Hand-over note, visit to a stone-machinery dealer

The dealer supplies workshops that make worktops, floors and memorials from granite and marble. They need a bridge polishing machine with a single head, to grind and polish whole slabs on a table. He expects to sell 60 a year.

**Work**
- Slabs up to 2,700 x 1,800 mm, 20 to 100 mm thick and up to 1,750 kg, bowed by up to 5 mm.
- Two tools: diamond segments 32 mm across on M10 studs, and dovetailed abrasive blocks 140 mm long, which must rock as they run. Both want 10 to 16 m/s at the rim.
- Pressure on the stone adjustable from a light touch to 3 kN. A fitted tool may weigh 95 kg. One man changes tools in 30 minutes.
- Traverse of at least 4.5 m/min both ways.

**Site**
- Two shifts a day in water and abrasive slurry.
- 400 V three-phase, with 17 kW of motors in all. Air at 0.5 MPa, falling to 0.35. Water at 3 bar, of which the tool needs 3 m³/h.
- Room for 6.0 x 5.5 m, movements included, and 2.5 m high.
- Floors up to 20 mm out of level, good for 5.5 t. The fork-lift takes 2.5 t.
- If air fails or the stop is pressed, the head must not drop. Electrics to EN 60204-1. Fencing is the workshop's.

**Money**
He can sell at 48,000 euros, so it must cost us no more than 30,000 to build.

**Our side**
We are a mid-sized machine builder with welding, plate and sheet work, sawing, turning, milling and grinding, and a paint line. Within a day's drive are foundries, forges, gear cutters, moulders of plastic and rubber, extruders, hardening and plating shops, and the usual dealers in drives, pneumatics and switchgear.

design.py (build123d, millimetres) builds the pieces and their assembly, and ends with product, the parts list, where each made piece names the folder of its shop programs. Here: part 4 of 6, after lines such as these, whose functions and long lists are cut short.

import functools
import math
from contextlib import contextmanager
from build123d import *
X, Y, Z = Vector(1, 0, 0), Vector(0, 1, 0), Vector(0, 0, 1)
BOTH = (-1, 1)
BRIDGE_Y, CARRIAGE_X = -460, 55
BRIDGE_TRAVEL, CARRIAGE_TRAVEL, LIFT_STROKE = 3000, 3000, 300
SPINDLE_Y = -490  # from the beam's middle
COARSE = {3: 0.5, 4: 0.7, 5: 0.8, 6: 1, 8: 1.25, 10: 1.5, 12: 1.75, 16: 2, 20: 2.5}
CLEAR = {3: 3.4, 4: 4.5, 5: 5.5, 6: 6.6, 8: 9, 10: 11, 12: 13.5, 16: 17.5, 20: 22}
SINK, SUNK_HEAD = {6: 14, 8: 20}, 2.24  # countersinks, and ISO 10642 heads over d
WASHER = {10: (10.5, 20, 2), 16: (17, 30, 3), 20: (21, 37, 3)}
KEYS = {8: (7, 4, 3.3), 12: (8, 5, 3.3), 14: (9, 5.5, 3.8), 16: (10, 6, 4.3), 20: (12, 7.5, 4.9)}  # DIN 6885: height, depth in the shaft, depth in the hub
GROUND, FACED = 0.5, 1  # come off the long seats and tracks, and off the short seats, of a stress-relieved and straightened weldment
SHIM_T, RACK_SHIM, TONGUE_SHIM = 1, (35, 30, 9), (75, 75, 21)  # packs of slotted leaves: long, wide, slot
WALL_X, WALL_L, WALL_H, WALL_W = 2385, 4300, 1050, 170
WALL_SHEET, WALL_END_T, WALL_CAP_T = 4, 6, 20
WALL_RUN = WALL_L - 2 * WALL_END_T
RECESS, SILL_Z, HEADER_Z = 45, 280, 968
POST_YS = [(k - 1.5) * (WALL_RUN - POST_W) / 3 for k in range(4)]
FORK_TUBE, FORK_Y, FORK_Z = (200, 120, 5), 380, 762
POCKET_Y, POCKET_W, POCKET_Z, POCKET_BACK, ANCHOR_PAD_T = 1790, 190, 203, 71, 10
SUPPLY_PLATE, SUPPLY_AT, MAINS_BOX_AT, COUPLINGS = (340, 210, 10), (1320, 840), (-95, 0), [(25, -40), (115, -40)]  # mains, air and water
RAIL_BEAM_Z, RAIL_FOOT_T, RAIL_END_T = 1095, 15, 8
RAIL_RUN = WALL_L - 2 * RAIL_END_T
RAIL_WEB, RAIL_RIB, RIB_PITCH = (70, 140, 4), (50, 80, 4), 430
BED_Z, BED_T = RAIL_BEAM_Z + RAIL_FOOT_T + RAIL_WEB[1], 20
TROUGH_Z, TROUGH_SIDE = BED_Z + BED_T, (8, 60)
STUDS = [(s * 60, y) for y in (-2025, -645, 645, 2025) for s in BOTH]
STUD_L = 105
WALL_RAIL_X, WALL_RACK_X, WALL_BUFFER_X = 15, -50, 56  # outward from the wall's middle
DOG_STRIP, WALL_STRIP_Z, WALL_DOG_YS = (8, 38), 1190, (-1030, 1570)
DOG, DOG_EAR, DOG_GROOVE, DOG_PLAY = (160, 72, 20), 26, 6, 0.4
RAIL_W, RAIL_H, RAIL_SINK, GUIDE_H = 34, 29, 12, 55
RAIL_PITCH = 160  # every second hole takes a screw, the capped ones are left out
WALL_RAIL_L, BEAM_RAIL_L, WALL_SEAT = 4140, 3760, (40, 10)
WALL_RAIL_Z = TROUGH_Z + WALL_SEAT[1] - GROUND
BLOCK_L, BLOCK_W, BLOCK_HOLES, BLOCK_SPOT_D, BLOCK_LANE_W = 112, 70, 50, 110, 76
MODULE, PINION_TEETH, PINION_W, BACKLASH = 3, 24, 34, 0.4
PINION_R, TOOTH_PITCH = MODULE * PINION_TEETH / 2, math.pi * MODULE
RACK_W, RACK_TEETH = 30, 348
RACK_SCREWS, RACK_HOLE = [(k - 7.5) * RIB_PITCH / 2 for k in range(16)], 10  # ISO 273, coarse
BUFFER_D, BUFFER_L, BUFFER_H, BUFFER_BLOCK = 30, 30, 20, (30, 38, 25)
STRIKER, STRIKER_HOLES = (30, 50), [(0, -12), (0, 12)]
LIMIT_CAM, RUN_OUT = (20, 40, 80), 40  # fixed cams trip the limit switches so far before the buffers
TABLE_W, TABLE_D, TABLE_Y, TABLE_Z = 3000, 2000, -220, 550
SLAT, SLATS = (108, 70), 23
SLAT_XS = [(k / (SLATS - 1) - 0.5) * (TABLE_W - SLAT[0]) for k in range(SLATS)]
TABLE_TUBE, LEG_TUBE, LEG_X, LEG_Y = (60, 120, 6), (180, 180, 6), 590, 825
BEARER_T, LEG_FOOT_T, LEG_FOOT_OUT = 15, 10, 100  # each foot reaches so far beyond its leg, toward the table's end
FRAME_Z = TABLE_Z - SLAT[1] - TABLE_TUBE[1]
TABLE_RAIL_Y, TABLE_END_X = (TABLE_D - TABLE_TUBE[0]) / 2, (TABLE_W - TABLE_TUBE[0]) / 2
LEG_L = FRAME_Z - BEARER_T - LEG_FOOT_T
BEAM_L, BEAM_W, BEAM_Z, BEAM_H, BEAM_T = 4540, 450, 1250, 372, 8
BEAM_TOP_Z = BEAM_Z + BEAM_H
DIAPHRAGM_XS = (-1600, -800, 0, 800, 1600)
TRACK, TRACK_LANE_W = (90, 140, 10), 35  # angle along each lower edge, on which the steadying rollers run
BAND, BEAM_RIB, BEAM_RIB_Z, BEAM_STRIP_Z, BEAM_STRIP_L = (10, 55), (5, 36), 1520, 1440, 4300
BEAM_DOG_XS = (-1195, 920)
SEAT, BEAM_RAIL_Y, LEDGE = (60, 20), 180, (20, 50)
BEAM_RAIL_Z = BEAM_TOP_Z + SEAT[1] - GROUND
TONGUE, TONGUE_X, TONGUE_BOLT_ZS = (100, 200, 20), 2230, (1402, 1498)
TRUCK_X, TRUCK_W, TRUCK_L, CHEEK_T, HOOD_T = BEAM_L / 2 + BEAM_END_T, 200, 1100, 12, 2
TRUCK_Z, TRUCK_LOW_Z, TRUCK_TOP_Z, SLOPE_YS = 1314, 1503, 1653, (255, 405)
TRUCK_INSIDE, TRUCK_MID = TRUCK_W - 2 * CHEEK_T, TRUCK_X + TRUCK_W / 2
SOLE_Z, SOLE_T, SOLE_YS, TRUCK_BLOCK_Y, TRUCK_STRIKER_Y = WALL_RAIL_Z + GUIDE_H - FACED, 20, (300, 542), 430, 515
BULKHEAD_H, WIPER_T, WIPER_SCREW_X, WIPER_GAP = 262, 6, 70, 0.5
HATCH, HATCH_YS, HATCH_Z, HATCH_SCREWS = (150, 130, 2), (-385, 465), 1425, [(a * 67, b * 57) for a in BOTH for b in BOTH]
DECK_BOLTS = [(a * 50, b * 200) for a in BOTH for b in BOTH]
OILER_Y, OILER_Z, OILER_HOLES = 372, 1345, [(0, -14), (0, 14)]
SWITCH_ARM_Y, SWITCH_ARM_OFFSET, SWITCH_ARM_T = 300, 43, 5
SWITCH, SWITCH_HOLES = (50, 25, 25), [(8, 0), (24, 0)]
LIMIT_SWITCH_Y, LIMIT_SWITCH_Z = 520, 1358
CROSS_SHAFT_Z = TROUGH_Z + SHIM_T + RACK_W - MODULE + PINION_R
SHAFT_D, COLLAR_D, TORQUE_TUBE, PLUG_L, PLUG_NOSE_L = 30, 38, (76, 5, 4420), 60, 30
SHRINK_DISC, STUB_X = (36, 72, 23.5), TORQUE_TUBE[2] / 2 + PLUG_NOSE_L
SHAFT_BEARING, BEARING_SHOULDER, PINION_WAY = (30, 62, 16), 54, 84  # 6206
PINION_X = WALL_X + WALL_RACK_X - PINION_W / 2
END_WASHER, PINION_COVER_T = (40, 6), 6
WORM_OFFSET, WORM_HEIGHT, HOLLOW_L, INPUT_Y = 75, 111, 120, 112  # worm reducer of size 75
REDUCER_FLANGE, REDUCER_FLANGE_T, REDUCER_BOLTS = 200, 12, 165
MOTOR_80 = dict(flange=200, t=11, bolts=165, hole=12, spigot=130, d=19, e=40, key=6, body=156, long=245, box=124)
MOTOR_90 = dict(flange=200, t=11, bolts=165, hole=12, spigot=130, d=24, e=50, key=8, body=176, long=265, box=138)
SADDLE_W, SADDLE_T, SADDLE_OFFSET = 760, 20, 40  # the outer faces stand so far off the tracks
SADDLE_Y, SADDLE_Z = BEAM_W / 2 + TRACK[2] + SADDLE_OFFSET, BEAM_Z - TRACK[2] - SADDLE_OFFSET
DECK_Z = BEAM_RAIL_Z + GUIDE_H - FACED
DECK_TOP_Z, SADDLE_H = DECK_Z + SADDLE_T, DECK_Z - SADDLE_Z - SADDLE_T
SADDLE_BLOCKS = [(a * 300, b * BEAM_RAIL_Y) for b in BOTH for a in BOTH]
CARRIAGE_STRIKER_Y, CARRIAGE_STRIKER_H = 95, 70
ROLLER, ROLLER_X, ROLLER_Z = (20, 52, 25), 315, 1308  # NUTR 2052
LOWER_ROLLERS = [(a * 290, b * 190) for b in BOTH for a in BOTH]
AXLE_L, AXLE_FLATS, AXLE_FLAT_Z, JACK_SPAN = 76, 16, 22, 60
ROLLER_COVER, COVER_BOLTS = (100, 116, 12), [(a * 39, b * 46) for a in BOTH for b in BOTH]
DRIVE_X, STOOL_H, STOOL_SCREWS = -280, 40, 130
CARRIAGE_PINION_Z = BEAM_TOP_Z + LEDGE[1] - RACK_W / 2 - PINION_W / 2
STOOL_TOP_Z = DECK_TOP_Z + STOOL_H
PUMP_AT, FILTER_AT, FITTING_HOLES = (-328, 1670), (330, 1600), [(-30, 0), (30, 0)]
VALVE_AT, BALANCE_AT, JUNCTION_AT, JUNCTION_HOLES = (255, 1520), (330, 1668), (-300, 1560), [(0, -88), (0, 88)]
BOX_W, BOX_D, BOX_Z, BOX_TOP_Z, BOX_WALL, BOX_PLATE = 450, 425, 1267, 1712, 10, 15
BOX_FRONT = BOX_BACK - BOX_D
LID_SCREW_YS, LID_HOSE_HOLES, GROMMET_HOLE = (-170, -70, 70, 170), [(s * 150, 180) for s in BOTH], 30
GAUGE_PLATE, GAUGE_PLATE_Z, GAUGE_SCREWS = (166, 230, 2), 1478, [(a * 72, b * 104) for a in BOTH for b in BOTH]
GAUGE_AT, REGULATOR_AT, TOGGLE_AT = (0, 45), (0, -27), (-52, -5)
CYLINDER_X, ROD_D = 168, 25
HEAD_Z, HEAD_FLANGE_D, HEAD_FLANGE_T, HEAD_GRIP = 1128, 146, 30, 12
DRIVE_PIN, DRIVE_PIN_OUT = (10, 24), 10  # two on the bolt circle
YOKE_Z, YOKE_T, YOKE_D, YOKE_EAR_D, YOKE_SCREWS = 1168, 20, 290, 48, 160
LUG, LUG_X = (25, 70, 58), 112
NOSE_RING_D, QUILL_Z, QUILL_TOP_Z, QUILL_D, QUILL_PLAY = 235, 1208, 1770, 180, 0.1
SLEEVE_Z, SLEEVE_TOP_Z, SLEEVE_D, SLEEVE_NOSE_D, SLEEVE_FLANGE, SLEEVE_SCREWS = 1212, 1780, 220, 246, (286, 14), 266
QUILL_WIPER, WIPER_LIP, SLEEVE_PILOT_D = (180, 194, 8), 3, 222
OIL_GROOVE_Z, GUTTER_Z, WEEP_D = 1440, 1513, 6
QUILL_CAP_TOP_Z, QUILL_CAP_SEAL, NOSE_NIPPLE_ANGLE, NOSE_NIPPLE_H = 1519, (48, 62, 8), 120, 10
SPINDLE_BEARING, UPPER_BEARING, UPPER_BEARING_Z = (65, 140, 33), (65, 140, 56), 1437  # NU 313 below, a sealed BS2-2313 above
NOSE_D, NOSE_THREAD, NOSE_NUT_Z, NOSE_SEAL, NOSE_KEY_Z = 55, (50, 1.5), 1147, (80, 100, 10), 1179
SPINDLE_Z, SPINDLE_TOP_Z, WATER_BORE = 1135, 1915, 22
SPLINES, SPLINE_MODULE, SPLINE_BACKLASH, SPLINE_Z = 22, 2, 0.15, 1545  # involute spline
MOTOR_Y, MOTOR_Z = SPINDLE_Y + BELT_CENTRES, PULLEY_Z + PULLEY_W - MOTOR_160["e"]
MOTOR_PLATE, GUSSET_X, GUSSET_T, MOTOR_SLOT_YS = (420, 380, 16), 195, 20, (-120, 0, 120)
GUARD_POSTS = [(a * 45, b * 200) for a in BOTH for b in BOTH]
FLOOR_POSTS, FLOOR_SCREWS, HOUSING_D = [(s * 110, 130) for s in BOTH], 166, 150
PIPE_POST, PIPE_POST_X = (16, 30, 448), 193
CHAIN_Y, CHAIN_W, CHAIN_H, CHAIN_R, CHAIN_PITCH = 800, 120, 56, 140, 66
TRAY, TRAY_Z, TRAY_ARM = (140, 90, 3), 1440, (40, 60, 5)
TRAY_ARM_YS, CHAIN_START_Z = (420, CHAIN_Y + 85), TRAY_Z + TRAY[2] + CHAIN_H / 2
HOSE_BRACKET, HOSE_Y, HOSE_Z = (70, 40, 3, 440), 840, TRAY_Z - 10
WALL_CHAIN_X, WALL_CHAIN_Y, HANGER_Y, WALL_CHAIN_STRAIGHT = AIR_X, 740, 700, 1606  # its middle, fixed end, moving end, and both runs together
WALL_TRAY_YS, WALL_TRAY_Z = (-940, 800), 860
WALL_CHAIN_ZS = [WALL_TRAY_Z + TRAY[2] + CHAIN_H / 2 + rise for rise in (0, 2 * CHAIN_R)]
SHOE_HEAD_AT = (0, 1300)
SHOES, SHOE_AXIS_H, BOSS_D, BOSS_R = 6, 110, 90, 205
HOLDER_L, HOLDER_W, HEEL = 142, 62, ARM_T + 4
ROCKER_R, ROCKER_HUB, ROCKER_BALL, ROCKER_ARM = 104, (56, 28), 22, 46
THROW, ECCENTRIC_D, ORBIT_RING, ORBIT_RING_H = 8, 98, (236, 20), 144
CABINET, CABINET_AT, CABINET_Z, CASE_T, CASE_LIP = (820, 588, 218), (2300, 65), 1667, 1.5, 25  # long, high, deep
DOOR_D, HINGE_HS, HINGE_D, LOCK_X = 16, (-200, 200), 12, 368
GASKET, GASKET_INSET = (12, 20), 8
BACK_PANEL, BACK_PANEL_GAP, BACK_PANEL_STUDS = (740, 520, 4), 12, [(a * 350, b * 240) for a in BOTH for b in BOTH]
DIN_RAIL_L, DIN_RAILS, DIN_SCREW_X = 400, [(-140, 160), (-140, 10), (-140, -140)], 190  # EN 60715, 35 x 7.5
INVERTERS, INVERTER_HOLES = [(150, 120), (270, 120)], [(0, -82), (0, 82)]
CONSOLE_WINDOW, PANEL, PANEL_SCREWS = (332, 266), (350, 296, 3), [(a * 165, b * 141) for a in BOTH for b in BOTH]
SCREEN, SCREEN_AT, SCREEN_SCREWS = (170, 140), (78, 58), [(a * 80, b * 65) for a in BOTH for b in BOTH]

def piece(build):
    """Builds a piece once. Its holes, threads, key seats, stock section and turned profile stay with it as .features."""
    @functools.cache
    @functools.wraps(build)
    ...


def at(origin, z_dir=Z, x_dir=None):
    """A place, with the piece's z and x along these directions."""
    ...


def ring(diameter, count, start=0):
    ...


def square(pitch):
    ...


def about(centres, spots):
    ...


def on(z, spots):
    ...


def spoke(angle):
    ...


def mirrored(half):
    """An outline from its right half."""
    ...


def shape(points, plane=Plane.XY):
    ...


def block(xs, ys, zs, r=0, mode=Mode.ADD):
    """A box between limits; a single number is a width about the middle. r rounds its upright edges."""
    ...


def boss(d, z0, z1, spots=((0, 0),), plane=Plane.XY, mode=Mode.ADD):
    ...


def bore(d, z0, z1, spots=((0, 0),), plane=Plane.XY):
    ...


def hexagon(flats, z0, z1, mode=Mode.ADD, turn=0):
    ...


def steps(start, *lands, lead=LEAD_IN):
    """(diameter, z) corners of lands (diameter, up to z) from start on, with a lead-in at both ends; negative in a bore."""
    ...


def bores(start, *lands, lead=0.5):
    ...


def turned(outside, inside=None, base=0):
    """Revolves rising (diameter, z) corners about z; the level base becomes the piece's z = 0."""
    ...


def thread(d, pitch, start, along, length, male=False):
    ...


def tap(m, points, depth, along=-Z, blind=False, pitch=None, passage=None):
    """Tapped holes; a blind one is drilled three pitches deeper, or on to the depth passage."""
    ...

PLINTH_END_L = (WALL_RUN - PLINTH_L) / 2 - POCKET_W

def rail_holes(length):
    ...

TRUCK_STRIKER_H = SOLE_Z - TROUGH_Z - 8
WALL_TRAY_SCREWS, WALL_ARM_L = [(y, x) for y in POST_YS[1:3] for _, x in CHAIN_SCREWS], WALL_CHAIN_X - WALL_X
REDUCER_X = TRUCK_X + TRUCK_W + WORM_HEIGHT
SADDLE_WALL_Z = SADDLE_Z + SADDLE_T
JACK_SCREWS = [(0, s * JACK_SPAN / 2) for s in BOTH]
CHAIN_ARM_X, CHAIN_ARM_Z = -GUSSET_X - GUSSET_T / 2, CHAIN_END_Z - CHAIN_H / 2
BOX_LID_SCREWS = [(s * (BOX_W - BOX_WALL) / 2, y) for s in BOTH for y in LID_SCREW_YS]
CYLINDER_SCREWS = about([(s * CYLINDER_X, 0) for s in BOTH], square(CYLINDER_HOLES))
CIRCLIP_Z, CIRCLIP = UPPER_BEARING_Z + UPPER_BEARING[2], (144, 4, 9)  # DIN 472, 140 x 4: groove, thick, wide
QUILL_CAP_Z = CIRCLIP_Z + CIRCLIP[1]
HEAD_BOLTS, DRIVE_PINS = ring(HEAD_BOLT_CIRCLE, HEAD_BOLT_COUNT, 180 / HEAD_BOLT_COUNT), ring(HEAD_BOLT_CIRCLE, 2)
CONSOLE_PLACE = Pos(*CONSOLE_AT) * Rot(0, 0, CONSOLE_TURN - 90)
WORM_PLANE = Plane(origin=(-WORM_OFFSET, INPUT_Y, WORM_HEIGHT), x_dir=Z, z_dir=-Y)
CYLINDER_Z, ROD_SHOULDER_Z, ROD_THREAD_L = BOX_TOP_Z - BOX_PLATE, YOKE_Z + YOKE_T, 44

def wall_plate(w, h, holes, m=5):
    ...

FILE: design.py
@piece
def make_oil_pump():
    with BuildPart() as pump:
        wall_plate(76, 40, FITTING_HOLES)
        block(46, 40, (4, 62), 4)
        boss(62, 20, 118, [(0, 36)], Plane.XZ)  # reservoir
        boss(40, 118, 130, [(0, 36)], Plane.XZ)
        boss(10, -30, -20, [(0, 36)], Plane.XZ)
        boss(28, -42, -30, [(0, 36)], Plane.XZ)  # plunger knob
    return pump.part


@piece
def make_air_filter():
    with BuildPart() as unit:
        wall_plate(76, 40, FITTING_HOLES)
        block(46, 40, (4, 54), 4)
        boss(42, 20, 110, [(0, 30)], Plane.XZ)
    return unit.part


@piece
def make_balance_regulator():
    with BuildPart() as unit:
        wall_plate(76, 40, FITTING_HOLES)
        block(46, 40, (4, 54), 4)
        boss(34, -62, -20, [(0, 30)], Plane.XZ)  # knob
        boss(40, 54, 72)  # gauge
    return unit.part


@piece
def make_hose_coupling():
    with BuildPart() as coupling:
        wall_plate(76, 40, FITTING_HOLES)
        block(36, 36, (4, 100), 4)
        for zs in ((-44, -18), (18, 44)):  # the supply above, the hose below
            boss(22, *zs, [(0, 80)], Plane.XZ)
        bore(14, -44, 44, [(0, 80)], Plane.XZ)
    return coupling.part


@piece
def make_lift_valve():
    with BuildPart() as valve:
        wall_plate(76, 34, FITTING_HOLES)
        block(36, (-50, 34), (4, 34), 2)
        block(28, (-100, -50), (4, 44), 2)  # coils
    return valve.part


@piece
def make_lubricator():
    with BuildPart() as unit:
        wall_plate(26, 44, OILER_HOLES)
        block((-46, -8), (-28, 22), (0, 22), 6)
    return unit.part


def wall_box():
    wall_plate(60, 192, JUNCTION_HOLES)
    block(120, 160, (0, 70), 8)
    block(124, 164, (70, 80), 10)


@piece
def make_junction_box():
    with BuildPart() as box:
        wall_box()
    return box.part


@piece
def make_mains_isolator():
    with BuildPart() as box:
        wall_box()
        boss(64, 80, 88)
        block(14, 60, (88, 110), 4)  # handle
    return box.part


@piece
def make_inverter():
    with BuildPart() as unit:
        wall_plate(90, 180, INVERTER_HOLES, 4)
        block(90, 148, (4, 135), 4)
        block(60, (10, 60), (135, 140), 3)  # keypad
        with Locations((0, 0, 22)):
            with GridLocations(12, 1, 6, 1):
                Box(6, 148, 28, mode=Mode.SUBTRACT)  # heat sink
    return unit.part


DIN_W, DIN_H = 35, 7.5

@piece
def make_din_rail():
    with BuildPart() as rail:
        extrude(shape(mirrored([(13.5, 0), (13.5, DIN_H - 1), (DIN_W / 2, DIN_H - 1), (DIN_W / 2, DIN_H), (12.5, DIN_H), (12.5, 1)]), Plane.YZ), DIN_RAIL_L / 2, both=True)
        bore(CLEAR[4], 0, 1, [(s * DIN_SCREW_X, 0) for s in BOTH])
    return rail.part


@piece
def make_switchgear(w, h, deep, poles):
    """A device that clips on the top-hat rail, with a row of terminals above and below."""
    with BuildPart() as unit:
        block(w, h, (0, 0.65 * deep))
        block(w, h / 2, (0.65 * deep, deep))
        for s in BOTH:  # spring catches
            edge = DIN_W / 2
            block(w, (s * (edge - 1), s * (edge + 3)), (0, 16), mode=Mode.SUBTRACT)
            catch = [(edge, 16), (edge, -1), (edge - 0.7, -1), (edge + 0.2, -3.5), (edge + 1.5, -3.5), (edge + 1.5, 16)]
            extrude(shape([(s * y, z) for y, z in catch], Plane.YZ), 8, both=True)
        with Locations((0, 0, 0.65 * deep)):
            with GridLocations(w / poles, 0.76 * h, poles, 2):
                Box(4, 6, 10, mode=Mode.SUBTRACT)
    return unit.part


def panel_device(d, behind, *front):
    """A round device with a threaded barrel; front: lands (diameter, up to z) before the panel."""
    turned(steps(-behind, (d - 3, -12), (d, 0), *front, lead=0.8))
    thread(d, 1.5, (0, 0, 0), -Z, 12, male=True)


@piece
def make_panel_nut(d):
    with BuildPart() as nut:
        hexagon(d + 5, 0, 5)
        bore(d, 0, 5)
        thread(d, 1.5, (0, 0, 0), Z, 5)
    return nut.part


@piece
def make_push_button():
    with BuildPart() as button:
        panel_device(22, 45, (29, 9), (22, 13))
    return button.part


@piece
def make_selector():
    with BuildPart() as switch:
        panel_device(22, 45, (29, 9), (24, 13))
        block(8, 28, (13, 28), 2)
    return switch.part


@piece
def make_stop_button():
    with BuildPart() as button:
        panel_device(22, 45, (29, 9), (20, 20), (40, 34))
    return button.part


@piece
def make_screen():
    with BuildPart() as screen:
        block(*SCREEN, (0, 7), 4)
        block(SCREEN[0] - 20, SCREEN[1] - 24, (6, 7), mode=Mode.SUBTRACT)
        block(SCREEN[0] - 20.6, SCREEN[1] - 20.6, (-36, 0))
        tap(3, on(0, SCREEN_SCREWS), 6, Z)
    return screen.part


@piece
def make_gauge():
    with BuildPart() as gauge:
        panel_device(52, 30, (60, 6))
        bore(50, 4, 6)
        block(2, (-4, 21), (4, 5))  # pointer
    return gauge.part


@piece
def make_regulator():
    with BuildPart() as regulator:
        panel_device(30, 60, (38, 6), (30, 34))
    return regulator.part


@piece
def make_toggle_valve():
    with BuildPart() as toggle:
        panel_device(12, 36, (17, 3), (11, 9), (6, 24))
    return toggle.part


@piece
def make_gland(d, opening):
    """Its insert is drawn open"""
    with BuildPart() as gland:
        panel_device(d, 14, (d + 7, 6), (d + 4, 22))
        bore(opening, -14, 22)
    return gland.part


@piece
def make_grommet():
    with BuildPart() as grommet:
        turned(steps(-BOX_PLATE - 2, (GROMMET_HOLE + 0.6, 0), (GROMMET_HOLE + 8, 2), lead=0.5), bores(-BOX_PLATE - 2, (24, 2)))
    return grommet.part


EARTH_FLANGE, TAG_T, TAG_END, LOCK_WASHER = 2, 1, (10, 0, 5), (6.4, 11, 0.7)


@piece
def make_earth_stud():
    with BuildPart() as stud:
        turned(steps(0, (14, EARTH_FLANGE), (6, 12), lead=0.5))
        thread(6, COARSE[6], (0, 0, 12), -Z, 12 - EARTH_FLANGE, male=True)
    return stud.part


@piece
def make_ring_terminal():
    with BuildPart() as terminal:
        boss(12, 0, TAG_T)
        block((0, 14), 5, (0, TAG_T))
        barrel = [(0, TAG_END[2] - EARTH_FLANGE)]
        boss(6.4, TAG_END[0] - 1, 22, barrel, Plane.YZ)
        bore(4.2, TAG_END[0], 22, barrel, Plane.YZ)
        bore(6.4, 0, TAG_T)
    return terminal.part


@piece
def make_door_gasket():
    """As the locked door squeezes it, by 28%."""
    long, high, _ = CABINET
    with BuildPart() as gasket:
        for inset, mode in ((GASKET_INSET, Mode.ADD), (GASKET_INSET + GASKET[0], Mode.SUBTRACT)):
            block(long - 2 * inset, high - 2 * inset, (0, DOOR_D - CASE_T), mode=mode)
    return gasket.part


@piece
def make_hinge_half(pin):
    with BuildPart() as half:
        if pin:
            turned(steps(-40, (HINGE_D, 0), (7, 22)))
            block((0, HINGE_D / 2), (-HINGE_D, 0), (-38, 0))
        else:
            boss(HINGE_D, 0, 40)
            block((0, HINGE_D / 2), (0, HINGE_D), (0, 38))
            bore(7.1, 0, 24)
    return half.part


@piece
def make_door_lock():
    with BuildPart() as lock:
        panel_device(22, DOOR_D, (28, 5))
        bore(12.1, -DOOR_D, 5)
    return lock.part


TONGUE_DEPTH = DOOR_D + CASE_T + 0.1


@piece
def make_lock_knob():
    with BuildPart() as knob:
        turned(steps(-TONGUE_DEPTH, (16, -DOOR_D - 0.1), (12, 5.1), (18, 8), lead=0))
        block(26, 5, (8, 18), 2)
        block(9, 9, (-TONGUE_DEPTH - 2.5, -TONGUE_DEPTH))
        tap(6, [(0, 0, -TONGUE_DEPTH - 2.5)], 15, Z)
    return knob.part


@piece
def make_lock_tongue():
    with BuildPart() as tongue:
        block((-10, 32), 20, (0, 3), 4)
        block(9.1, 9.1, (0, 3), mode=Mode.SUBTRACT)
    return tongue.part


# ---- Putting it together. fit() notes each copy's place, body, joins and step of assembly.

PLACES, BODIES, JOINS, SHAPES = {}, {"frame": []}, [], {}
benches, frames = [[]], [(Location(), "frame")]


@contextmanager
def within(place=Location(), body=None):
    """What is fitted inside stands in this frame, and moves with this body."""
    frames.append((frames[-1][0] * place, body or frames[-1][1]))
    yield
    frames.pop()


def point(place, *xyz):
    return [round(v, 3) for v in (place * Pos(*xyz)).position]


def heading(place, way):
    return [round(v, 6) for v in (place * Pos(way)).position - place.position]


def step(copies, place, way):
    """way: the move, or the moves, that take the copies out of their place; a word, if they are formed there."""
    if isinstance(way, str):
        benches[-1].append({"put": copies, "in_place": way})
    elif isinstance(way, list):
        benches[-1].append({"put": copies, "path": [heading(place, move) for move in way]})
    else:
        benches[-1].append({"put": copies, **({"from": heading(place, way.normalized()), "travel": round(way.length)} if way else {})})


@contextmanager
def group(name, way):
    """Built aside first, then brought in."""
    benches.append([])
    yield
    aside = benches.pop()
    benches[-1].append({"group": name, "steps": aside})
    step(["@" + name], frames[-1][0], way)


def copy_at(name, place, body=None):
    PLACES.setdefault(name, []).append(frames[-1][0] * place)
    copy = f"{name}-{len(PLACES[name])}"
    BODIES.setdefault(body or frames[-1][1], []).append(copy)
    return copy


def fit(name, places, way=None, body=None, **joins):
    """Copies of a piece, put in one step; joins: a kind of join and the copies that each is joined to."""
    copies = [copy_at(name, place, body) for place in (places if isinstance(places, list) else [places])]
    step(copies, frames[-1][0], way)
    JOINS.extend([copy, other, kind] for kind, others in joins.items() for copy in copies for other in others)
    return copies


def fit_unit(parts, way):
    """The parts (name, place, body) of one bought unit."""
    copies = [copy_at(*part) for part in parts]
    step(copies, frames[-1][0], way)
    return copies


def fit_bearing(name, place, way, shaft, turning, housing):
    inner, outer = fit_unit([(name + " inner ring", place, turning), (name + " outer ring", place, None)], way)
    JOINS.extend([[inner, *shaft, "press"], [outer, *housing, "press"]])


def screws(name, points, out=Z, aside=None):
    """Screws or nuts that bear at these points and come from the side out; aside: a sideways move where room is short."""
    lift = out * (int(name.partition("x")[2] or 22) + 2)
    if aside:
        return [fit(name, at(p, out), [lift, aside(Vector(p))])[0] for p in points]
    return fit(name, [at(p, out) for p in points], lift)


def sunk(d):
    return (SINK[d] - SUNK_HEAD * d) / 2


def outward(p):
    return Vector(p.X, p.Y).normalized() * 50


def fit_key(name, shaft_d, w, z):
    return fit(name, Pos(shaft_d / 2 - KEYS[w][1], 0, z), X * 20)


def along_x(x, y, z):
    return at((x, y, z), X)


def along_y(x, y, z):
    return at((x, y, z), -Y)


HERE, ABOUT_FACE = Location(), Rot(0, 0, 180)
SIDES = {"left": ABOUT_FACE, "right": HERE}
BRIDGE = Pos(0, BRIDGE_Y, 0)
CARRIAGE = BRIDGE * Pos(CARRIAGE_X, 0, 0)
SPINDLE = CARRIAGE * Pos(0, SPINDLE_Y, 0)
BRIDGE_DRIVE, CARRIAGE_DRIVE = at((TRUCK_X + TRUCK_W, 0, CROSS_SHAFT_Z), X, -Z), Pos(DRIVE_X, 0, STOOL_TOP_Z)
CABINET_PLACE = Pos(*CABINET_AT, CABINET_Z + CABINET[1] / 2) * Rot(0, 0, -90)
BACK_PANEL_PLACE = at((0, CASE_T + BACK_PANEL_GAP + BACK_PANEL[2], 0), Y)
PANEL_PLACE, SUPPLY_PLACE = along_y(0, -PANEL[2], 0), along_x(WALL_X + WALL_W / 2 - RECESS + SUPPLY_PLATE[2], *SUPPLY_AT)
SHOE_LEAN = math.asin(THROW * math.sin(math.radians(360 / SHOES)) / ROCKER_ARM)
SHOE_HEAD = Pos(*SHOE_HEAD_AT, HOLDER_W / 2 * math.sin(SHOE_LEAN) - SHOE_AXIS_H * (1 - math.cos(SHOE_LEAN)))
ROLLERS = {}

# Each pinion stands turned so that a tooth lies in a gap of its rack
BRIDGE_PINION_TURN = -math.degrees(BRIDGE_Y % TOOTH_PITCH / PINION_R)
CARRIAGE_PINION_TURN = -math.degrees(CARRIAGE_X % TOOTH_PITCH / PINION_R)
SPINDLE_TURN = Rot(0, 0, 180 / SPLINES)  # and the spindle's splines in the grooves of its hub


def build_wall(side):
    with group(f"{side} wall", Z * 1200):
        cap = fit("Wall cap", Pos(0, 0, WALL_H - WALL_CAP_T))
        panel_x, panels, sills = WALL_W / 2 - RECESS - WALL_SHEET, [], []
        for face in SIDES.values():
            with within(face):
                header = fit("Wall header", along_y(0, 0, 0), X * 100, weld=cap)
                panel = fit("Middle wall panel", along_x(panel_x, 0, 0), -Z * 30, weld=header)
                outer = fit("Outer wall panel", [along_x(panel_x, s * (WALL_RUN / 2 + POST_YS[2]) / 2, 0) for s in BOTH], -Z * 30, weld=header + panel)
                sill = fit("Wall sill", along_y(0, 0, 0), X * 100, weld=panel + outer)
                plinth = fit("Wall plinth", along_y(0, 0, 0), X * 100, weld=sill)
                panels, sills = panels + panel, sills + sill
                posts = []
                for s, sheet in zip(BOTH, outer):
                    posts += fit("Wall post", [at((WALL_W / 2 - RECESS, y, (SILL_Z + HEADER_Z) / 2), Z, -Y) for y in POST_YS if s * y > 0], X * 150, weld=[sheet])
                    pocket = fit("Anchor pocket", Pos(0, s * POCKET_Y, 0), X * 150, weld=plinth)
                    fit("Anchor pad", Pos(0, s * POCKET_Y, 0), X * 150, weld=plinth + pocket)
                    fit("Plinth end", along_y(0, s * (WALL_RUN - PLINTH_END_L) / 2, 0), X * 100, weld=sill + pocket)
        fit("Fork tube", [along_x(0, s * FORK_Y, FORK_Z) for s in BOTH], X * 200, weld=panels)
        for s in BOTH:
            fit("Wall end", at((0, s * WALL_RUN / 2, 0), s * Y), s * Y * 50, weld=sills + cap)
        if side == "right":
            fit("Supply plate", along_x(WALL_W / 2 - RECESS, *SUPPLY_AT), X * 60, weld=outer[1:])
            for y, post in zip(POST_YS[1:3], posts[1:3]):
                fit("Wall tray arm", along_x((WALL_W + WALL_ARM_L) / 2, y, WALL_TRAY_Z - TRAY_ARM[1] / 2), X * 30, weld=[post])
    fit("Stud M20x105", [Pos(x, y, WALL_H - WALL_CAP_T + STUD_L) for x, y in STUDS], Z * 30)
    fit("Nut M20", [at((x, y, RAIL_BEAM_Z), -Z) for x, y in STUDS], Z * 60)
    with group(f"{side} rail beam", Z * 100):
        web_z = BED_Z - RAIL_WEB[1] / 2
        web = fit("Rail beam web", along_y(0, 0, web_z))
        foot = fit("Rail beam foot", Pos(0, 0, RAIL_BEAM_Z), -Z * 30, weld=web)
        bed = fit("Rail bed", Pos(0, 0, BED_Z), Z * 30, weld=web)
        fit("Wall rail seat", along_y(WALL_RAIL_X, 0, TROUGH_Z + WALL_SEAT[1] / 2), Z * 30, weld=bed)
        for s in (1, -1):
            ribs = fit("Rail beam rib", [Pos(s * (WALL_W - RAIL_RIB[0]) / 2, k * RIB_PITCH, web_z) for k in range(-4, 5)], s * X * 60, weld=foot + bed)
            rim = fit("Trough side", along_y(s * (WALL_W - TROUGH_SIDE[0]) / 2, 0, BED_Z + TROUGH_SIDE[1] / 2), s * X * 30, weld=bed)
            if side == "right" and s > 0:
                cam_y, cam_z = BRIDGE_TRAVEL / 2 - RUN_OUT + LIMIT_SWITCH_Y + LIMIT_CAM[2] / 2, LIMIT_SWITCH_Z - SWITCH[0] - 6 - LIMIT_CAM[0] / 2
                fit("Limit cam", [at(((WALL_W + LIMIT_CAM[1]) / 2, end * cam_y, cam_z), Y, Z) for end in BOTH], X * 30, weld=rim)
        buffer_y = BRIDGE_TRAVEL / 2 + TRUCK_STRIKER_Y + STRIKER[1] / 2 + BUFFER_L
        for s in BOTH:
            fit("Rail beam end", along_y(0, (s * (RAIL_RUN + RAIL_END_T) + RAIL_END_T) / 2, RAIL_BEAM_Z), s * Y * 30, weld=foot + bed)
            fit("Buffer block", at((WALL_BUFFER_X, s * (buffer_y + BUFFER_BLOCK[2] / 2), TROUGH_Z + BUFFER_BLOCK[1] / 2), -s * Y), Z * 60, weld=bed)
        if side == "right":
            fit("Wall dog strip", along_y(-(WALL_W + DOG_STRIP[0]) / 2, 0, WALL_STRIP_Z), -X * 30, weld=ribs)
            for y in WALL_DOG_YS:
                fit_dog(at((-WALL_W / 2, y, WALL_STRIP_Z), -X))
        for s in BOTH:
            fit("Buffer", at((WALL_BUFFER_X, s * buffer_y, TROUGH_Z + BUFFER_H), -s * Y), [-s * Y * 25, Z * 50])
        fit("Rack shim", [at((WALL_RACK_X, y, TROUGH_Z), Z, Y) for y in RACK_SCREWS], Z * 60)
        fit("Rack", along_y(WALL_RACK_X, 0, TROUGH_Z + SHIM_T + RACK_W / 2), Z * 60)
        screws("Cap screw M8x30", [(WALL_RACK_X, y, BED_Z) for y in RACK_SCREWS], -Z)
        bridge_y = BRIDGE_Y if side == "right" else -BRIDGE_Y
        fit_rail("Wall rail", at((WALL_RAIL_X, 0, WALL_RAIL_Z), Z, Y), WALL_RAIL_L, [bridge_y + s * TRUCK_BLOCK_Y for s in BOTH], "bridge", "Cap screw M8x40")
    for s in BOTH:
        fit("Nut M20", [at((x, y, RAIL_BEAM_Z + RAIL_FOOT_T), Z, Y) for x, y in STUDS if s * x > 0], [Z * 30, s * X * 80])


def fit_rail(name, place, length, block_xs, body, screw):
    """A profile rail, set to a straightedge as it is screwed down; its blocks are pushed aside for the screws under them."""
    with within(place):
        _, *blocks = fit_unit([(name, HERE, None), *[(name + " block", Pos(x, 0, 0), body) for x in block_xs]], Z * 60)
        covered = [x for x in rail_holes(length) if any(abs(x - b) < RAIL_PITCH / 2 for b in block_xs)]
        for xs in ([x for x in rail_holes(length) if x not in covered], covered):
            screws(screw, [(x, 0, RAIL_H - RAIL_SINK) for x in xs])
        benches[-1][-1]["aside"] = {copy: heading(frames[-1][0], X * RAIL_PITCH) for copy in blocks}


def fit_dog(place):
    with within(place * Pos(0, 0, DOG_STRIP[0] - DOG_GROOVE)):
        fit("Dog", HERE, Z * 30)
        screws("Set screw M4x16", [(s * (DOG[0] - DOG_EAR) / 2, DOG_STRIP[1] / 2 + 16, DOG_GROOVE / 2 + 0.5) for s in BOTH], Y)


def build_table():
    tube_z = FRAME_Z + TABLE_TUBE[1] / 2
    with group("table", [Z * 50, -Y * 3200]):
        ties = fit("Middle table tie", along_x(0, 0, tube_z))
        inner, joists = [], []
        for s in BOTH:
            joist = fit("Table joist", along_y(s * LEG_X, 0, tube_z), s * X * 100, weld=ties)
            tie = fit("Outer table tie", along_x(s * (LEG_X + TABLE_END_X) / 2, 0, tube_z), s * X * 100, weld=joist)
            joists += joist + fit("Table joist", along_y(s * TABLE_END_X, 0, tube_z), s * X * 100, weld=tie)
            inner += joist
        for s in BOTH:
            fit("Table rail", along_x(0, s * TABLE_RAIL_Y, tube_z), s * Y * 100, weld=joists)
            bearer = fit("Table bearer", along_x(0, s * LEG_Y, FRAME_Z - BEARER_T / 2), -Z * 30, weld=inner)
            for x in (-LEG_X, LEG_X):
                leg = fit("Table leg", Pos(x, s * LEG_Y, LEG_FOOT_T + LEG_L / 2), s * Y * 300, weld=bearer)
                fit("Table foot", Pos(x, s * LEG_Y, 0) * (HERE if x > 0 else ABOUT_FACE), s * Y * 300, weld=leg)
    fit("Slat", [along_y(x, 0, TABLE_Z - SLAT[1] / 2) for x in SLAT_XS], Z * 50)
    screws("Countersunk screw M6x80", [(x, s * TABLE_RAIL_Y, TABLE_Z - sunk(6)) for x in SLAT_XS for s in BOTH])


def build_beam():
    web_y = BEAM_W / 2
    bottom = fit("Beam flange", Pos(0, 0, BEAM_Z))
    inside = fit("Diaphragm", [along_x(x - BEAM_T / 2, 0, BEAM_Z) for x in DIAPHRAGM_XS], Z * 50, weld=bottom)
    webs = []
    for face in SIDES.values():
        with within(face):
            web = fit("Beam web", along_y(0, BEAM_T - web_y, BEAM_Z), -Y * 30, weld=bottom + inside)
            fit("Roller track", along_x(0, -web_y - TRACK[2], BEAM_Z - TRACK[2]), -Y * 100, weld=web + bottom)
            fit("Beam band", along_x(0, -web_y - BAND[0] / 2, BEAM_TOP_Z - BAND[1] / 2), -Y * 30, weld=web)
            fit("Beam rib", along_x(0, -web_y - BEAM_RIB[0] / 2, BEAM_RIB_Z), -Y * 30, weld=web)
            webs += web
    top = fit("Beam flange", Pos(0, 0, BEAM_TOP_Z - BEAM_T), Z * 30, weld=webs)
    fit("Beam dog strip", along_x(0, -web_y - DOG_STRIP[0] / 2, BEAM_STRIP_Z), -Y * 30, weld=web)
    cam_x = (CARRIAGE_TRAVEL + SADDLE_W + LIMIT_CAM[2]) / 2 - RUN_OUT + SWITCH[0]
    fit("Limit cam", [along_x(s * cam_x, web_y + LIMIT_CAM[0] / 2, BEAM_STRIP_Z) for s in BOTH], Y * 30, weld=webs[:1])
    fit("Rail seat", [along_x(0, s * BEAM_RAIL_Y, BEAM_TOP_Z + SEAT[1] / 2) for s in BOTH], Z * 30, weld=top)
    rack_back, rack_z = MODULE - PINION_R - RACK_W, BEAM_TOP_Z + LEDGE[1] - RACK_W / 2
    fit("Rack ledge", along_x(DRIVE_X, rack_back - SHIM_T - LEDGE[0] / 2, BEAM_TOP_Z + LEDGE[1] / 2), Z * 60, weld=top)
    buffer_x = CARRIAGE_TRAVEL / 2 + STRIKER[1] / 2 + BUFFER_L
    fit("Buffer block", [at((s * (buffer_x + BUFFER_BLOCK[2] / 2), CARRIAGE_STRIKER_Y, BEAM_TOP_Z + BUFFER_BLOCK[1] / 2), -s * X) for s in BOTH], Z * 60, weld=top)
    fit("Rack shim", [along_y(DRIVE_X + x, rack_back, rack_z) for x in RACK_SCREWS], Z * 50)
    fit("Rack", at((DRIVE_X, rack_back + RACK_W / 2, rack_z), X, -Z), Z * 50)
    screws("Cap screw M8x30", [(DRIVE_X + x, rack_back - SHIM_T - LEDGE[0], rack_z) for x in RACK_SCREWS], -Y)
    for s in BOTH:
        fit("Buffer", at((s * buffer_x, CARRIAGE_STRIKER_Y, BEAM_TOP_Z + BUFFER_H), -s * X), [-s * X * 25, Z * 60])
        fit_rail("Beam rail", Pos(0, s * BEAM_RAIL_Y, BEAM_RAIL_Z), BEAM_RAIL_L, [CARRIAGE_X + x for x, y in SADDLE_BLOCKS if s * y > 0], "carriage", "Cap screw M8x30")
    for x in BEAM_DOG_XS:
        fit_dog(along_y(x, -web_y, BEAM_STRIP_Z))


def build_saddle():
    """The welded sleeve, which is pushed on over the beam's end."""
    bottom = fit("Saddle bottom", at((0, 0, SADDLE_WALL_Z), -Z))
    front = fit("Saddle front", along_y(0, SADDLE_T - SADDLE_Y, SADDLE_WALL_Z), Z * 30, weld=bottom)
    back = fit("Saddle back", at((0, SADDLE_Y - SADDLE_T, SADDLE_WALL_Z), Y), Z * 30, weld=bottom)
    deck = fit("Saddle deck", Pos(0, 0, DECK_Z), Z * 30, weld=front + back)
    fit("Guard post", [Pos(x, y, DECK_TOP_Z) for x, y in GUARD_POSTS], Z * 30, weld=deck)
    fit("Floor post", [Pos(x, y, DECK_TOP_Z) for x, y in FLOOR_POSTS], Z * 30, weld=deck)
    gussets = fit("Motor gusset", [along_x(s * GUSSET_X - GUSSET_T / 2, SADDLE_Y, MOTOR_Z) for s in BOTH], Y * 30, weld=back)
    arm = fit("Chain arm", along_y(CHAIN_ARM_X, CHAIN_Y, CHAIN_ARM_Z), -X * 30, weld=gussets[:1])
    fit_earth(CARRIAGE_EARTH, arm)
    with within(Pos(0, SPINDLE_Y, 0)):
        floor = fit("Box floor", Pos(0, 0, BOX_Z), -Y * 30, weld=front)
        sides = fit("Box side", [along_x(x, 0, BOX_Z + BOX_PLATE) for x in (-BOX_W / 2, BOX_W / 2 - BOX_WALL)], Z * 500, weld=front + floor)
        fit("Box front", along_y(0, BOX_FRONT + BOX_WALL, GAUGE_PLATE_Z), -Y * 30, weld=sides + floor)


def build_rollers():
    faces = [at((a * ROLLER_X, b * SADDLE_Y, ROLLER_Z), b * Y) for b in BOTH for a in BOTH]
    faces += [at(spot, -Z) for spot in on(SADDLE_Z, LOWER_ROLLERS)]
    axle_z = ROLLER[1] / 2 - SADDLE_OFFSET - GROUND  # set against the track by the jack screws
    for k, face in enumerate(faces, 1):
        with within(face):
            with group(f"roller {k}", Z * 60), within(at((0, 0, axle_z), Y, Z)):
                axle = fit("Roller axle", HERE)
                middle = Pos(0, 0, -ROLLER[2] / 2)
                inner, _ = fit_unit([("Roller inner ring", middle, None), ("Roller", middle, f"roller {k}")], Z * 60)
                JOINS.append([inner, *axle, "press"])
                ROLLERS[k] = frames[-1][0]
            fit("Roller cover", HERE, Z * 30)
            screws("Painted bolt M8x30", on(ROLLER_COVER[2], COVER_BOLTS))
            screws("Nut M8", on(ROLLER_COVER[2], JACK_SCREWS))
            screws("Bolt M8x45", on(axle_z + AXLE_FLATS / 2 + 45, JACK_SCREWS))


def build_truck(side):
    with group(f"{side} truck", [X * 400, Z * 400]):
        inner = fit("Inner cheek", along_x(TRUCK_X, 0, CROSS_SHAFT_Z))
        between = []
        for s, sole in zip(BOTH, ("Mirrored truck sole", "Truck sole")):
            between += fit(sole, Pos(TRUCK_MID, s * TRUCK_BLOCK_Y, SOLE_Z), X * 30, weld=inner)
            between += fit("Truck bulkhead", at((TRUCK_MID, s * SOLE_YS[0], SOLE_Z), -s * Y), X * 200, weld=inner)
        between += fit("Truck deck", Pos(TRUCK_MID, 0, TRUCK_TOP_Z - CHEEK_T), X * 30, weld=inner)
        fit("Outer cheek", along_x(TRUCK_X + TRUCK_W - CHEEK_T, 0, CROSS_SHAFT_Z), X * 30, weld=between)
        end = fit("Beam end", along_x(BEAM_L / 2, 0, CROSS_SHAFT_Z), -X * 30, weld=inner)
        inside = BEAM_W / 2 - BEAM_T - SHIM_T
        fit("Beam tongue", [along_y(BEAM_L / 2, y, sum(TONGUE_BOLT_ZS) / 2) for y in (TONGUE[2] - inside, inside)], -X * 30, weld=end)
        rear = 1 if side == "right" else -1
        arm = fit("Tray arm", at((TRUCK_X - TRAY_ARM[0] / 2, rear * sum(TRAY_ARM_YS) / 2, TRAY_Z - TRAY_ARM[1] / 2), rear * Y), -X * 30, weld=inner)
        if side == "right":
            fit("Switch arm", [along_y(TRUCK_X - SWITCH_ARM_OFFSET, s * SWITCH_ARM_Y, WALL_STRIP_Z + 38) for s in BOTH], -X * 30, weld=inner)
            bracket = fit("Hose bracket", along_x(TRUCK_X, HOSE_Y, HOSE_Z), X * 30, weld=arm)
            fit("Chain hanger", along_y(WALL_CHAIN_X, HANGER_Y, WALL_CHAIN_ZS[1] - CHAIN_H / 2), -Z * 30, weld=bracket)
            fit("Console bracket", CONSOLE_PLACE, X * 30, weld=["Outer cheek-2"])
            fit_earth(BRIDGE_EARTH, inner)
    for s in BOTH:
        fit("Tongue shim", [at((TONGUE_X, s * inside, z), s * Y, X) for z in TONGUE_BOLT_ZS], [-X * 100, -s * Y * 130, X * 45, Z * 320])
        fit("Washer M20", [at((TONGUE_X, s * BEAM_W / 2, z), s * Y) for z in TONGUE_BOLT_ZS], s * Y * 20)
        screws("Bolt M20x35", [(TONGUE_X, s * (BEAM_W / 2 + WASHER[20][2]), z) for z in TONGUE_BOLT_ZS], s * Y)
    return end


def shaft_frame(side):
    """z runs outward along the cross shaft from the bridge's middle; the keys lie toward +x."""
    return Pos(0, 0, CROSS_SHAFT_Z) * Rot(BRIDGE_PINION_TURN, 0, 0) * SIDES[side] * at((0, 0, 0), X, -Z)


def fit_end_washer(z, out=Z):
    fit("End washer", at((0, 0, z), out), out * 150)
    screws("Bolt M10x25", [Vector(0, 0, z) + out * END_WASHER[1]], out)


def fit_gearmotor(axis, motor, turn):
    """A worm reducer on its shaft, and the motor on the reducer."""
    name, shaft, rotor = axis.capitalize(), f"{axis} shaft", f"{axis} rotor"
    fit_unit([(f"{name} reducer", HERE, None), (f"{name} worm wheel", Pos(0, 0, WORM_HEIGHT) * Rot(0, 0, turn), shaft),
              (f"{name} worm", WORM_PLANE.location, rotor)], Z * 200)
    screws("Bolt M10x25", on(REDUCER_FLANGE_T, ring(REDUCER_BOLTS, 4, 45)), aside=lambda p: X * math.copysign(90, p.X))
    with within(body=shaft):
        fit_end_washer(WORM_HEIGHT + HOLLOW_L / 2)
    with within(WORM_PLANE.location):
        fit_unit([(f"{name} motor", Rot(0, 0, 180 * (axis == "carriage")), None), (f"{name} motor shaft", HERE, rotor)], -Z * 60)
        screws("Bolt M10x25", on(-motor["t"], ring(motor["bolts"], 4, 45)), -Z, outward)


def build_bridge_drive():
    with group("cross shaft", X * 5000), within(body="bridge shaft"):
        shaft = fit("Torque tube", along_x(-TORQUE_TUBE[2] / 2, 0, CROSS_SHAFT_Z))
        for side, stub in zip(SIDES, ("Idle stub", "Driven stub")):
            with within(shaft_frame(side)):
                plug = fit("Shaft plug", Pos(0, 0, TORQUE_TUBE[2] / 2), Z * 80, weld=shaft)
                fit("Shrink disc", Pos(0, 0, STUB_X - SHRINK_DISC[2] - 2), Z * 40, clamp=plug)
                fit(stub, Pos(0, 0, STUB_X), Z * 110, press=plug)
    for side, stub in zip(SIDES, ("Idle stub-1", "Driven stub-1")):
        with within(SIDES[side]):
            end = build_truck(side)
        with within(shaft_frame(side)):
            fit_bearing("Shaft bearing", Pos(0, 0, TRUCK_X - SHAFT_BEARING[2]), Z * 420, [stub], "bridge shaft", end)
            with within(body="bridge shaft"):
                fit("Pinion spacer", Pos(0, 0, TRUCK_X), Z * 400)
                fit_key("Short key", SHAFT_D, 8, PINION_X + PINION_W / 2)
                fit("Pinion", Pos(0, 0, PINION_X), Z * 400)
                if side == "left":
                    fit_end_washer(PINION_X + PINION_W)
                else:
                    fit("Truck spacer", Pos(0, 0, PINION_X + PINION_W), Z * 400)
                    fit_key("Long key", SHAFT_D, 8, REDUCER_X)
    with within(BRIDGE_DRIVE):
        fit_gearmotor("bridge", MOTOR_90, BRIDGE_PINION_TURN)
    for s in BOTH:
        fit_switch("Proximity switch", at((TRUCK_X - SWITCH_ARM_OFFSET, s * SWITCH_ARM_Y, WALL_STRIP_Z + 38), X, -Z))
        fit_switch("Limit switch", at((TRUCK_X + TRUCK_W, s * LIMIT_SWITCH_Y, LIMIT_SWITCH_Z), X, -Z))


def fit_switch(name, place):
    with within(place):
        fit(name, HERE, X * 60)
        screws("Cap screw M4x25", on(SWITCH[2] - 5, SWITCH_HOLES))


def fit_on_wall(name, place, holes, screw="Cap screw M5x12"):
    with within(place):
        fit(name, HERE, Z * 40)
        screws(screw, on(4, holes))


def fit_in_panel(name, places, d, panel):
    for place in places:
        with within(place):
            fit(name, HERE, Z * 62)
            fit(f"Panel nut M{d}", at((0, 0, -panel), -Z), -Z * 62)


def fit_earth(place, metal):
    with within(place):
        fit("Earth stud", HERE, Z * 30, weld=metal)
        fit("Ring terminal", Pos(0, 0, EARTH_FLANGE), Z * 30)
        fit("Lock washer", Pos(0, 0, EARTH_FLANGE + TAG_T), Z * 30)
        screws("Nut M6", [(0, 0, EARTH_FLANGE + TAG_T + LOCK_WASHER[2])])


def close_truck(side):
    top = SOLE_Z + SOLE_T
    for s in BOTH:
        screws("Cap screw M8x30", on(top, about([(WALL_X + WALL_RAIL_X, s * TRUCK_BLOCK_Y)], square(BLOCK_HOLES))))
        fit("Truck striker", Pos(WALL_X + WALL_BUFFER_X, s * TRUCK_STRIKER_Y, SOLE_Z - TRUCK_STRIKER_H / 2), [s * Y * 160, Z * 60])
        screws("Cap screw M8x30", on(top, about([(WALL_X + WALL_BUFFER_X, s * TRUCK_STRIKER_Y)], STRIKER_HOLES)))
        fit("Truck wiper", along_y(TRUCK_MID, s * (SOLE_YS[1] + WIPER_T / 2) + WIPER_T / 2, SOLE_Z + SOLE_T / 2), Z * 260)
    fit("Truck hood", along_x(TRUCK_MID, 0, CROSS_SHAFT_Z), Z * 400)
    for s in BOTH:
        screws("Button screw M5x16", [(TRUCK_MID + a * WIPER_SCREW_X, s * TRUCK_L / 2, SOLE_Z + SOLE_T / 2) for a in BOTH], s * Y)
        fit_on_wall("Lubricator", at((TRUCK_X, s * OILER_Y, OILER_Z), -X), OILER_HOLES)
    for y in HATCH_YS:
        with within(along_x(TRUCK_X + TRUCK_W, y, HATCH_Z)):
            fit("Truck hatch", HERE, [Z * 5, Y * 250])
            screws("Button screw M5x10", on(HATCH[2], HATCH_SCREWS))
    if side == "left":
        screws("Button screw M8x16", on(TRUCK_TOP_Z + HOOD_T, about([(TRUCK_MID, 0)], DECK_BOLTS)))
        with within(BRIDGE_DRIVE):
            fit("Pinion cover", HERE, Z * 30)
            screws("Bolt M10x20", on(PINION_COVER_T, ring(REDUCER_BOLTS, 4, 45)))


def build_carriage_drive():
    with within(Pos(DRIVE_X, 0, 0)):
        turn = Rot(0, 0, CARRIAGE_PINION_TURN)
        with group("carriage pinion", Z * 150), within(turn, "carriage shaft"):
            shaft = fit("Carriage shaft", Pos(0, 0, CARRIAGE_PINION_Z))
            fit_key("Short key", SHAFT_D, 8, CARRIAGE_PINION_Z + PINION_W / 2)
            fit("Pinion", Pos(0, 0, CARRIAGE_PINION_Z), -Z * 50)
            fit_end_washer(CARRIAGE_PINION_Z, -Z)
        stool = fit("Reducer stool", Pos(0, 0, DECK_TOP_Z), Z * 300)
        screws("Countersunk screw M8x55", on(STOOL_TOP_Z - sunk(8), ring(STOOL_SCREWS, 4)))
        fit_bearing("Shaft bearing", Pos(0, 0, STOOL_TOP_Z - SHAFT_BEARING[2]), Z * 250, shaft, "carriage shaft", stool)
        with within(turn, "carriage shaft"):
            fit("Stool spacer", Pos(0, 0, STOOL_TOP_Z), Z * 250)
            fit_key("Long key", SHAFT_D, 8, STOOL_TOP_Z + WORM_HEIGHT)
    with within(CARRIAGE_DRIVE):
        fit_gearmotor("carriage", MOTOR_80, CARRIAGE_PINION_TURN)

def build_lift():
    sleeve = fit("Quill sleeve", Pos(0, 0, SLEEVE_Z), -Z * 600)
    screws("Painted bolt M8x30", on(BOX_Z - SLEEVE_FLANGE[1], ring(SLEEVE_SCREWS, 6, 30)), -Z)
    screws("Oil fitting", [(0, SLEEVE_D / 2, OIL_GROOVE_Z)], Y)
    fit("Quill wiper", at((0, 0, SLEEVE_Z + WIPER_LIP + QUILL_WIPER[2]), -Z), -Z * 30, snap=sleeve)
    with group("cylinders", Z * 650):
        lid = fit("Box lid", Pos(0, 0, CYLINDER_Z))
        fit("Pipe post", Pos(PIPE_POST_X, 0, BOX_TOP_Z + PIPE_POST[2] / 2), Z * 30, weld=lid)
        fit("Grommet", [Pos(x, y, BOX_TOP_Z) for x, y in LID_HOSE_HOLES], Z * 30, press=lid)
        for s in BOTH:
            hung = Pos(s * CYLINDER_X, 0, CYLINDER_Z)
            fit_unit([("Lift cylinder", hung, None), ("Piston rod", hung, "quill")], -Z * 30)
        screws("Cap screw M10x35", on(BOX_TOP_Z, CYLINDER_SCREWS))
    screws("Cap screw M6x25", on(BOX_TOP_Z, BOX_LID_SCREWS))
    with within(body="quill"):
        with group("quill", -Z * 780):
            quill = fit("Quill", Pos(0, 0, QUILL_Z))
            spindle = fit("Spindle", Pos(0, 0, SPINDLE_Z) * SPINDLE_TURN, -Z * 800, "spindle")
            fit_bearing("Upper bearing", Pos(0, 0, UPPER_BEARING_Z), Z * 480, spindle, "spindle", quill)
            fit("Circlip", Pos(0, 0, CIRCLIP_Z), Z * 450, snap=quill)
            fit("Upper spindle nut", Pos(0, 0, CIRCLIP_Z), Z * 450, "spindle")
            cap = fit("Quill cap", Pos(0, 0, QUILL_CAP_Z), Z * 450, press=quill)
            fit("Quill cap seal", Pos(0, 0, QUILL_CAP_TOP_Z - QUILL_CAP_SEAL[2]), Z * 450, press=cap)
            fit_bearing("Lower bearing", Pos(0, 0, QUILL_Z), -Z * 120, spindle, "spindle", quill)
            nose = fit("Nose ring", Pos(0, 0, ROD_SHOULDER_Z), -Z * 100)
            fit("Nose seal", Pos(0, 0, ROD_SHOULDER_Z), -Z * 100, press=nose)
            screws("Grease nipple", [spoke(NOSE_NIPPLE_ANGLE) * NOSE_RING_D / 2 + Z * (ROD_SHOULDER_Z + NOSE_NIPPLE_H)], spoke(NOSE_NIPPLE_ANGLE))
            with group("yoke", -Z * 100):
                yoke = fit("Yoke", Pos(0, 0, YOKE_Z))
                fit("Reaction lug", [at((s * (LUG_X - LUG[0] / 2), 0, YOKE_Z - LUG[2] / 2), s * X) for s in BOTH], -Z * 30, weld=yoke)
            screws("Cap screw M8x55", on(YOKE_Z, ring(YOKE_SCREWS, 6, 30)), -Z)
            with within(SPINDLE_TURN, "spindle"):
                fit("Spindle key", Pos(NOSE_D / 2 - KEYS[16][1], 0, NOSE_KEY_Z), [X * 6.5, -Z * 120])
                with group("head flange", -Z * 120):
                    flange = fit("Head flange", Pos(0, 0, HEAD_Z))
                    fit("Drive pin", [Pos(x, y, HEAD_Z - DRIVE_PIN_OUT) for x, y in DRIVE_PINS], -Z * 30, press=flange)
                fit("Nose nut", at((0, 0, NOSE_NUT_Z), -Z), -Z * 50)
        fit("Washer M16", [at((s * CYLINDER_X, 0, YOKE_Z), -Z) for s in BOTH], -Z * 40)
        fit("Rod nut", [at((s * CYLINDER_X, 0, YOKE_Z - WASHER[16][2]), -Z) for s in BOTH], -Z * 40)
    with within(along_y(0, BOX_FRONT, GAUGE_PLATE_Z)):
        with group("gauge plate", Z * 100):
            fit("Gauge plate", HERE)
            for name, spot, d in (("Gauge", GAUGE_AT, 52), ("Regulator", REGULATOR_AT, 30), ("Toggle valve", TOGGLE_AT, 12)):
                fit_in_panel(name, [Pos(*spot, GAUGE_PLATE[2])], d, GAUGE_PLATE[2])
        screws("Button screw M5x10", on(GAUGE_PLATE[2], GAUGE_SCREWS))
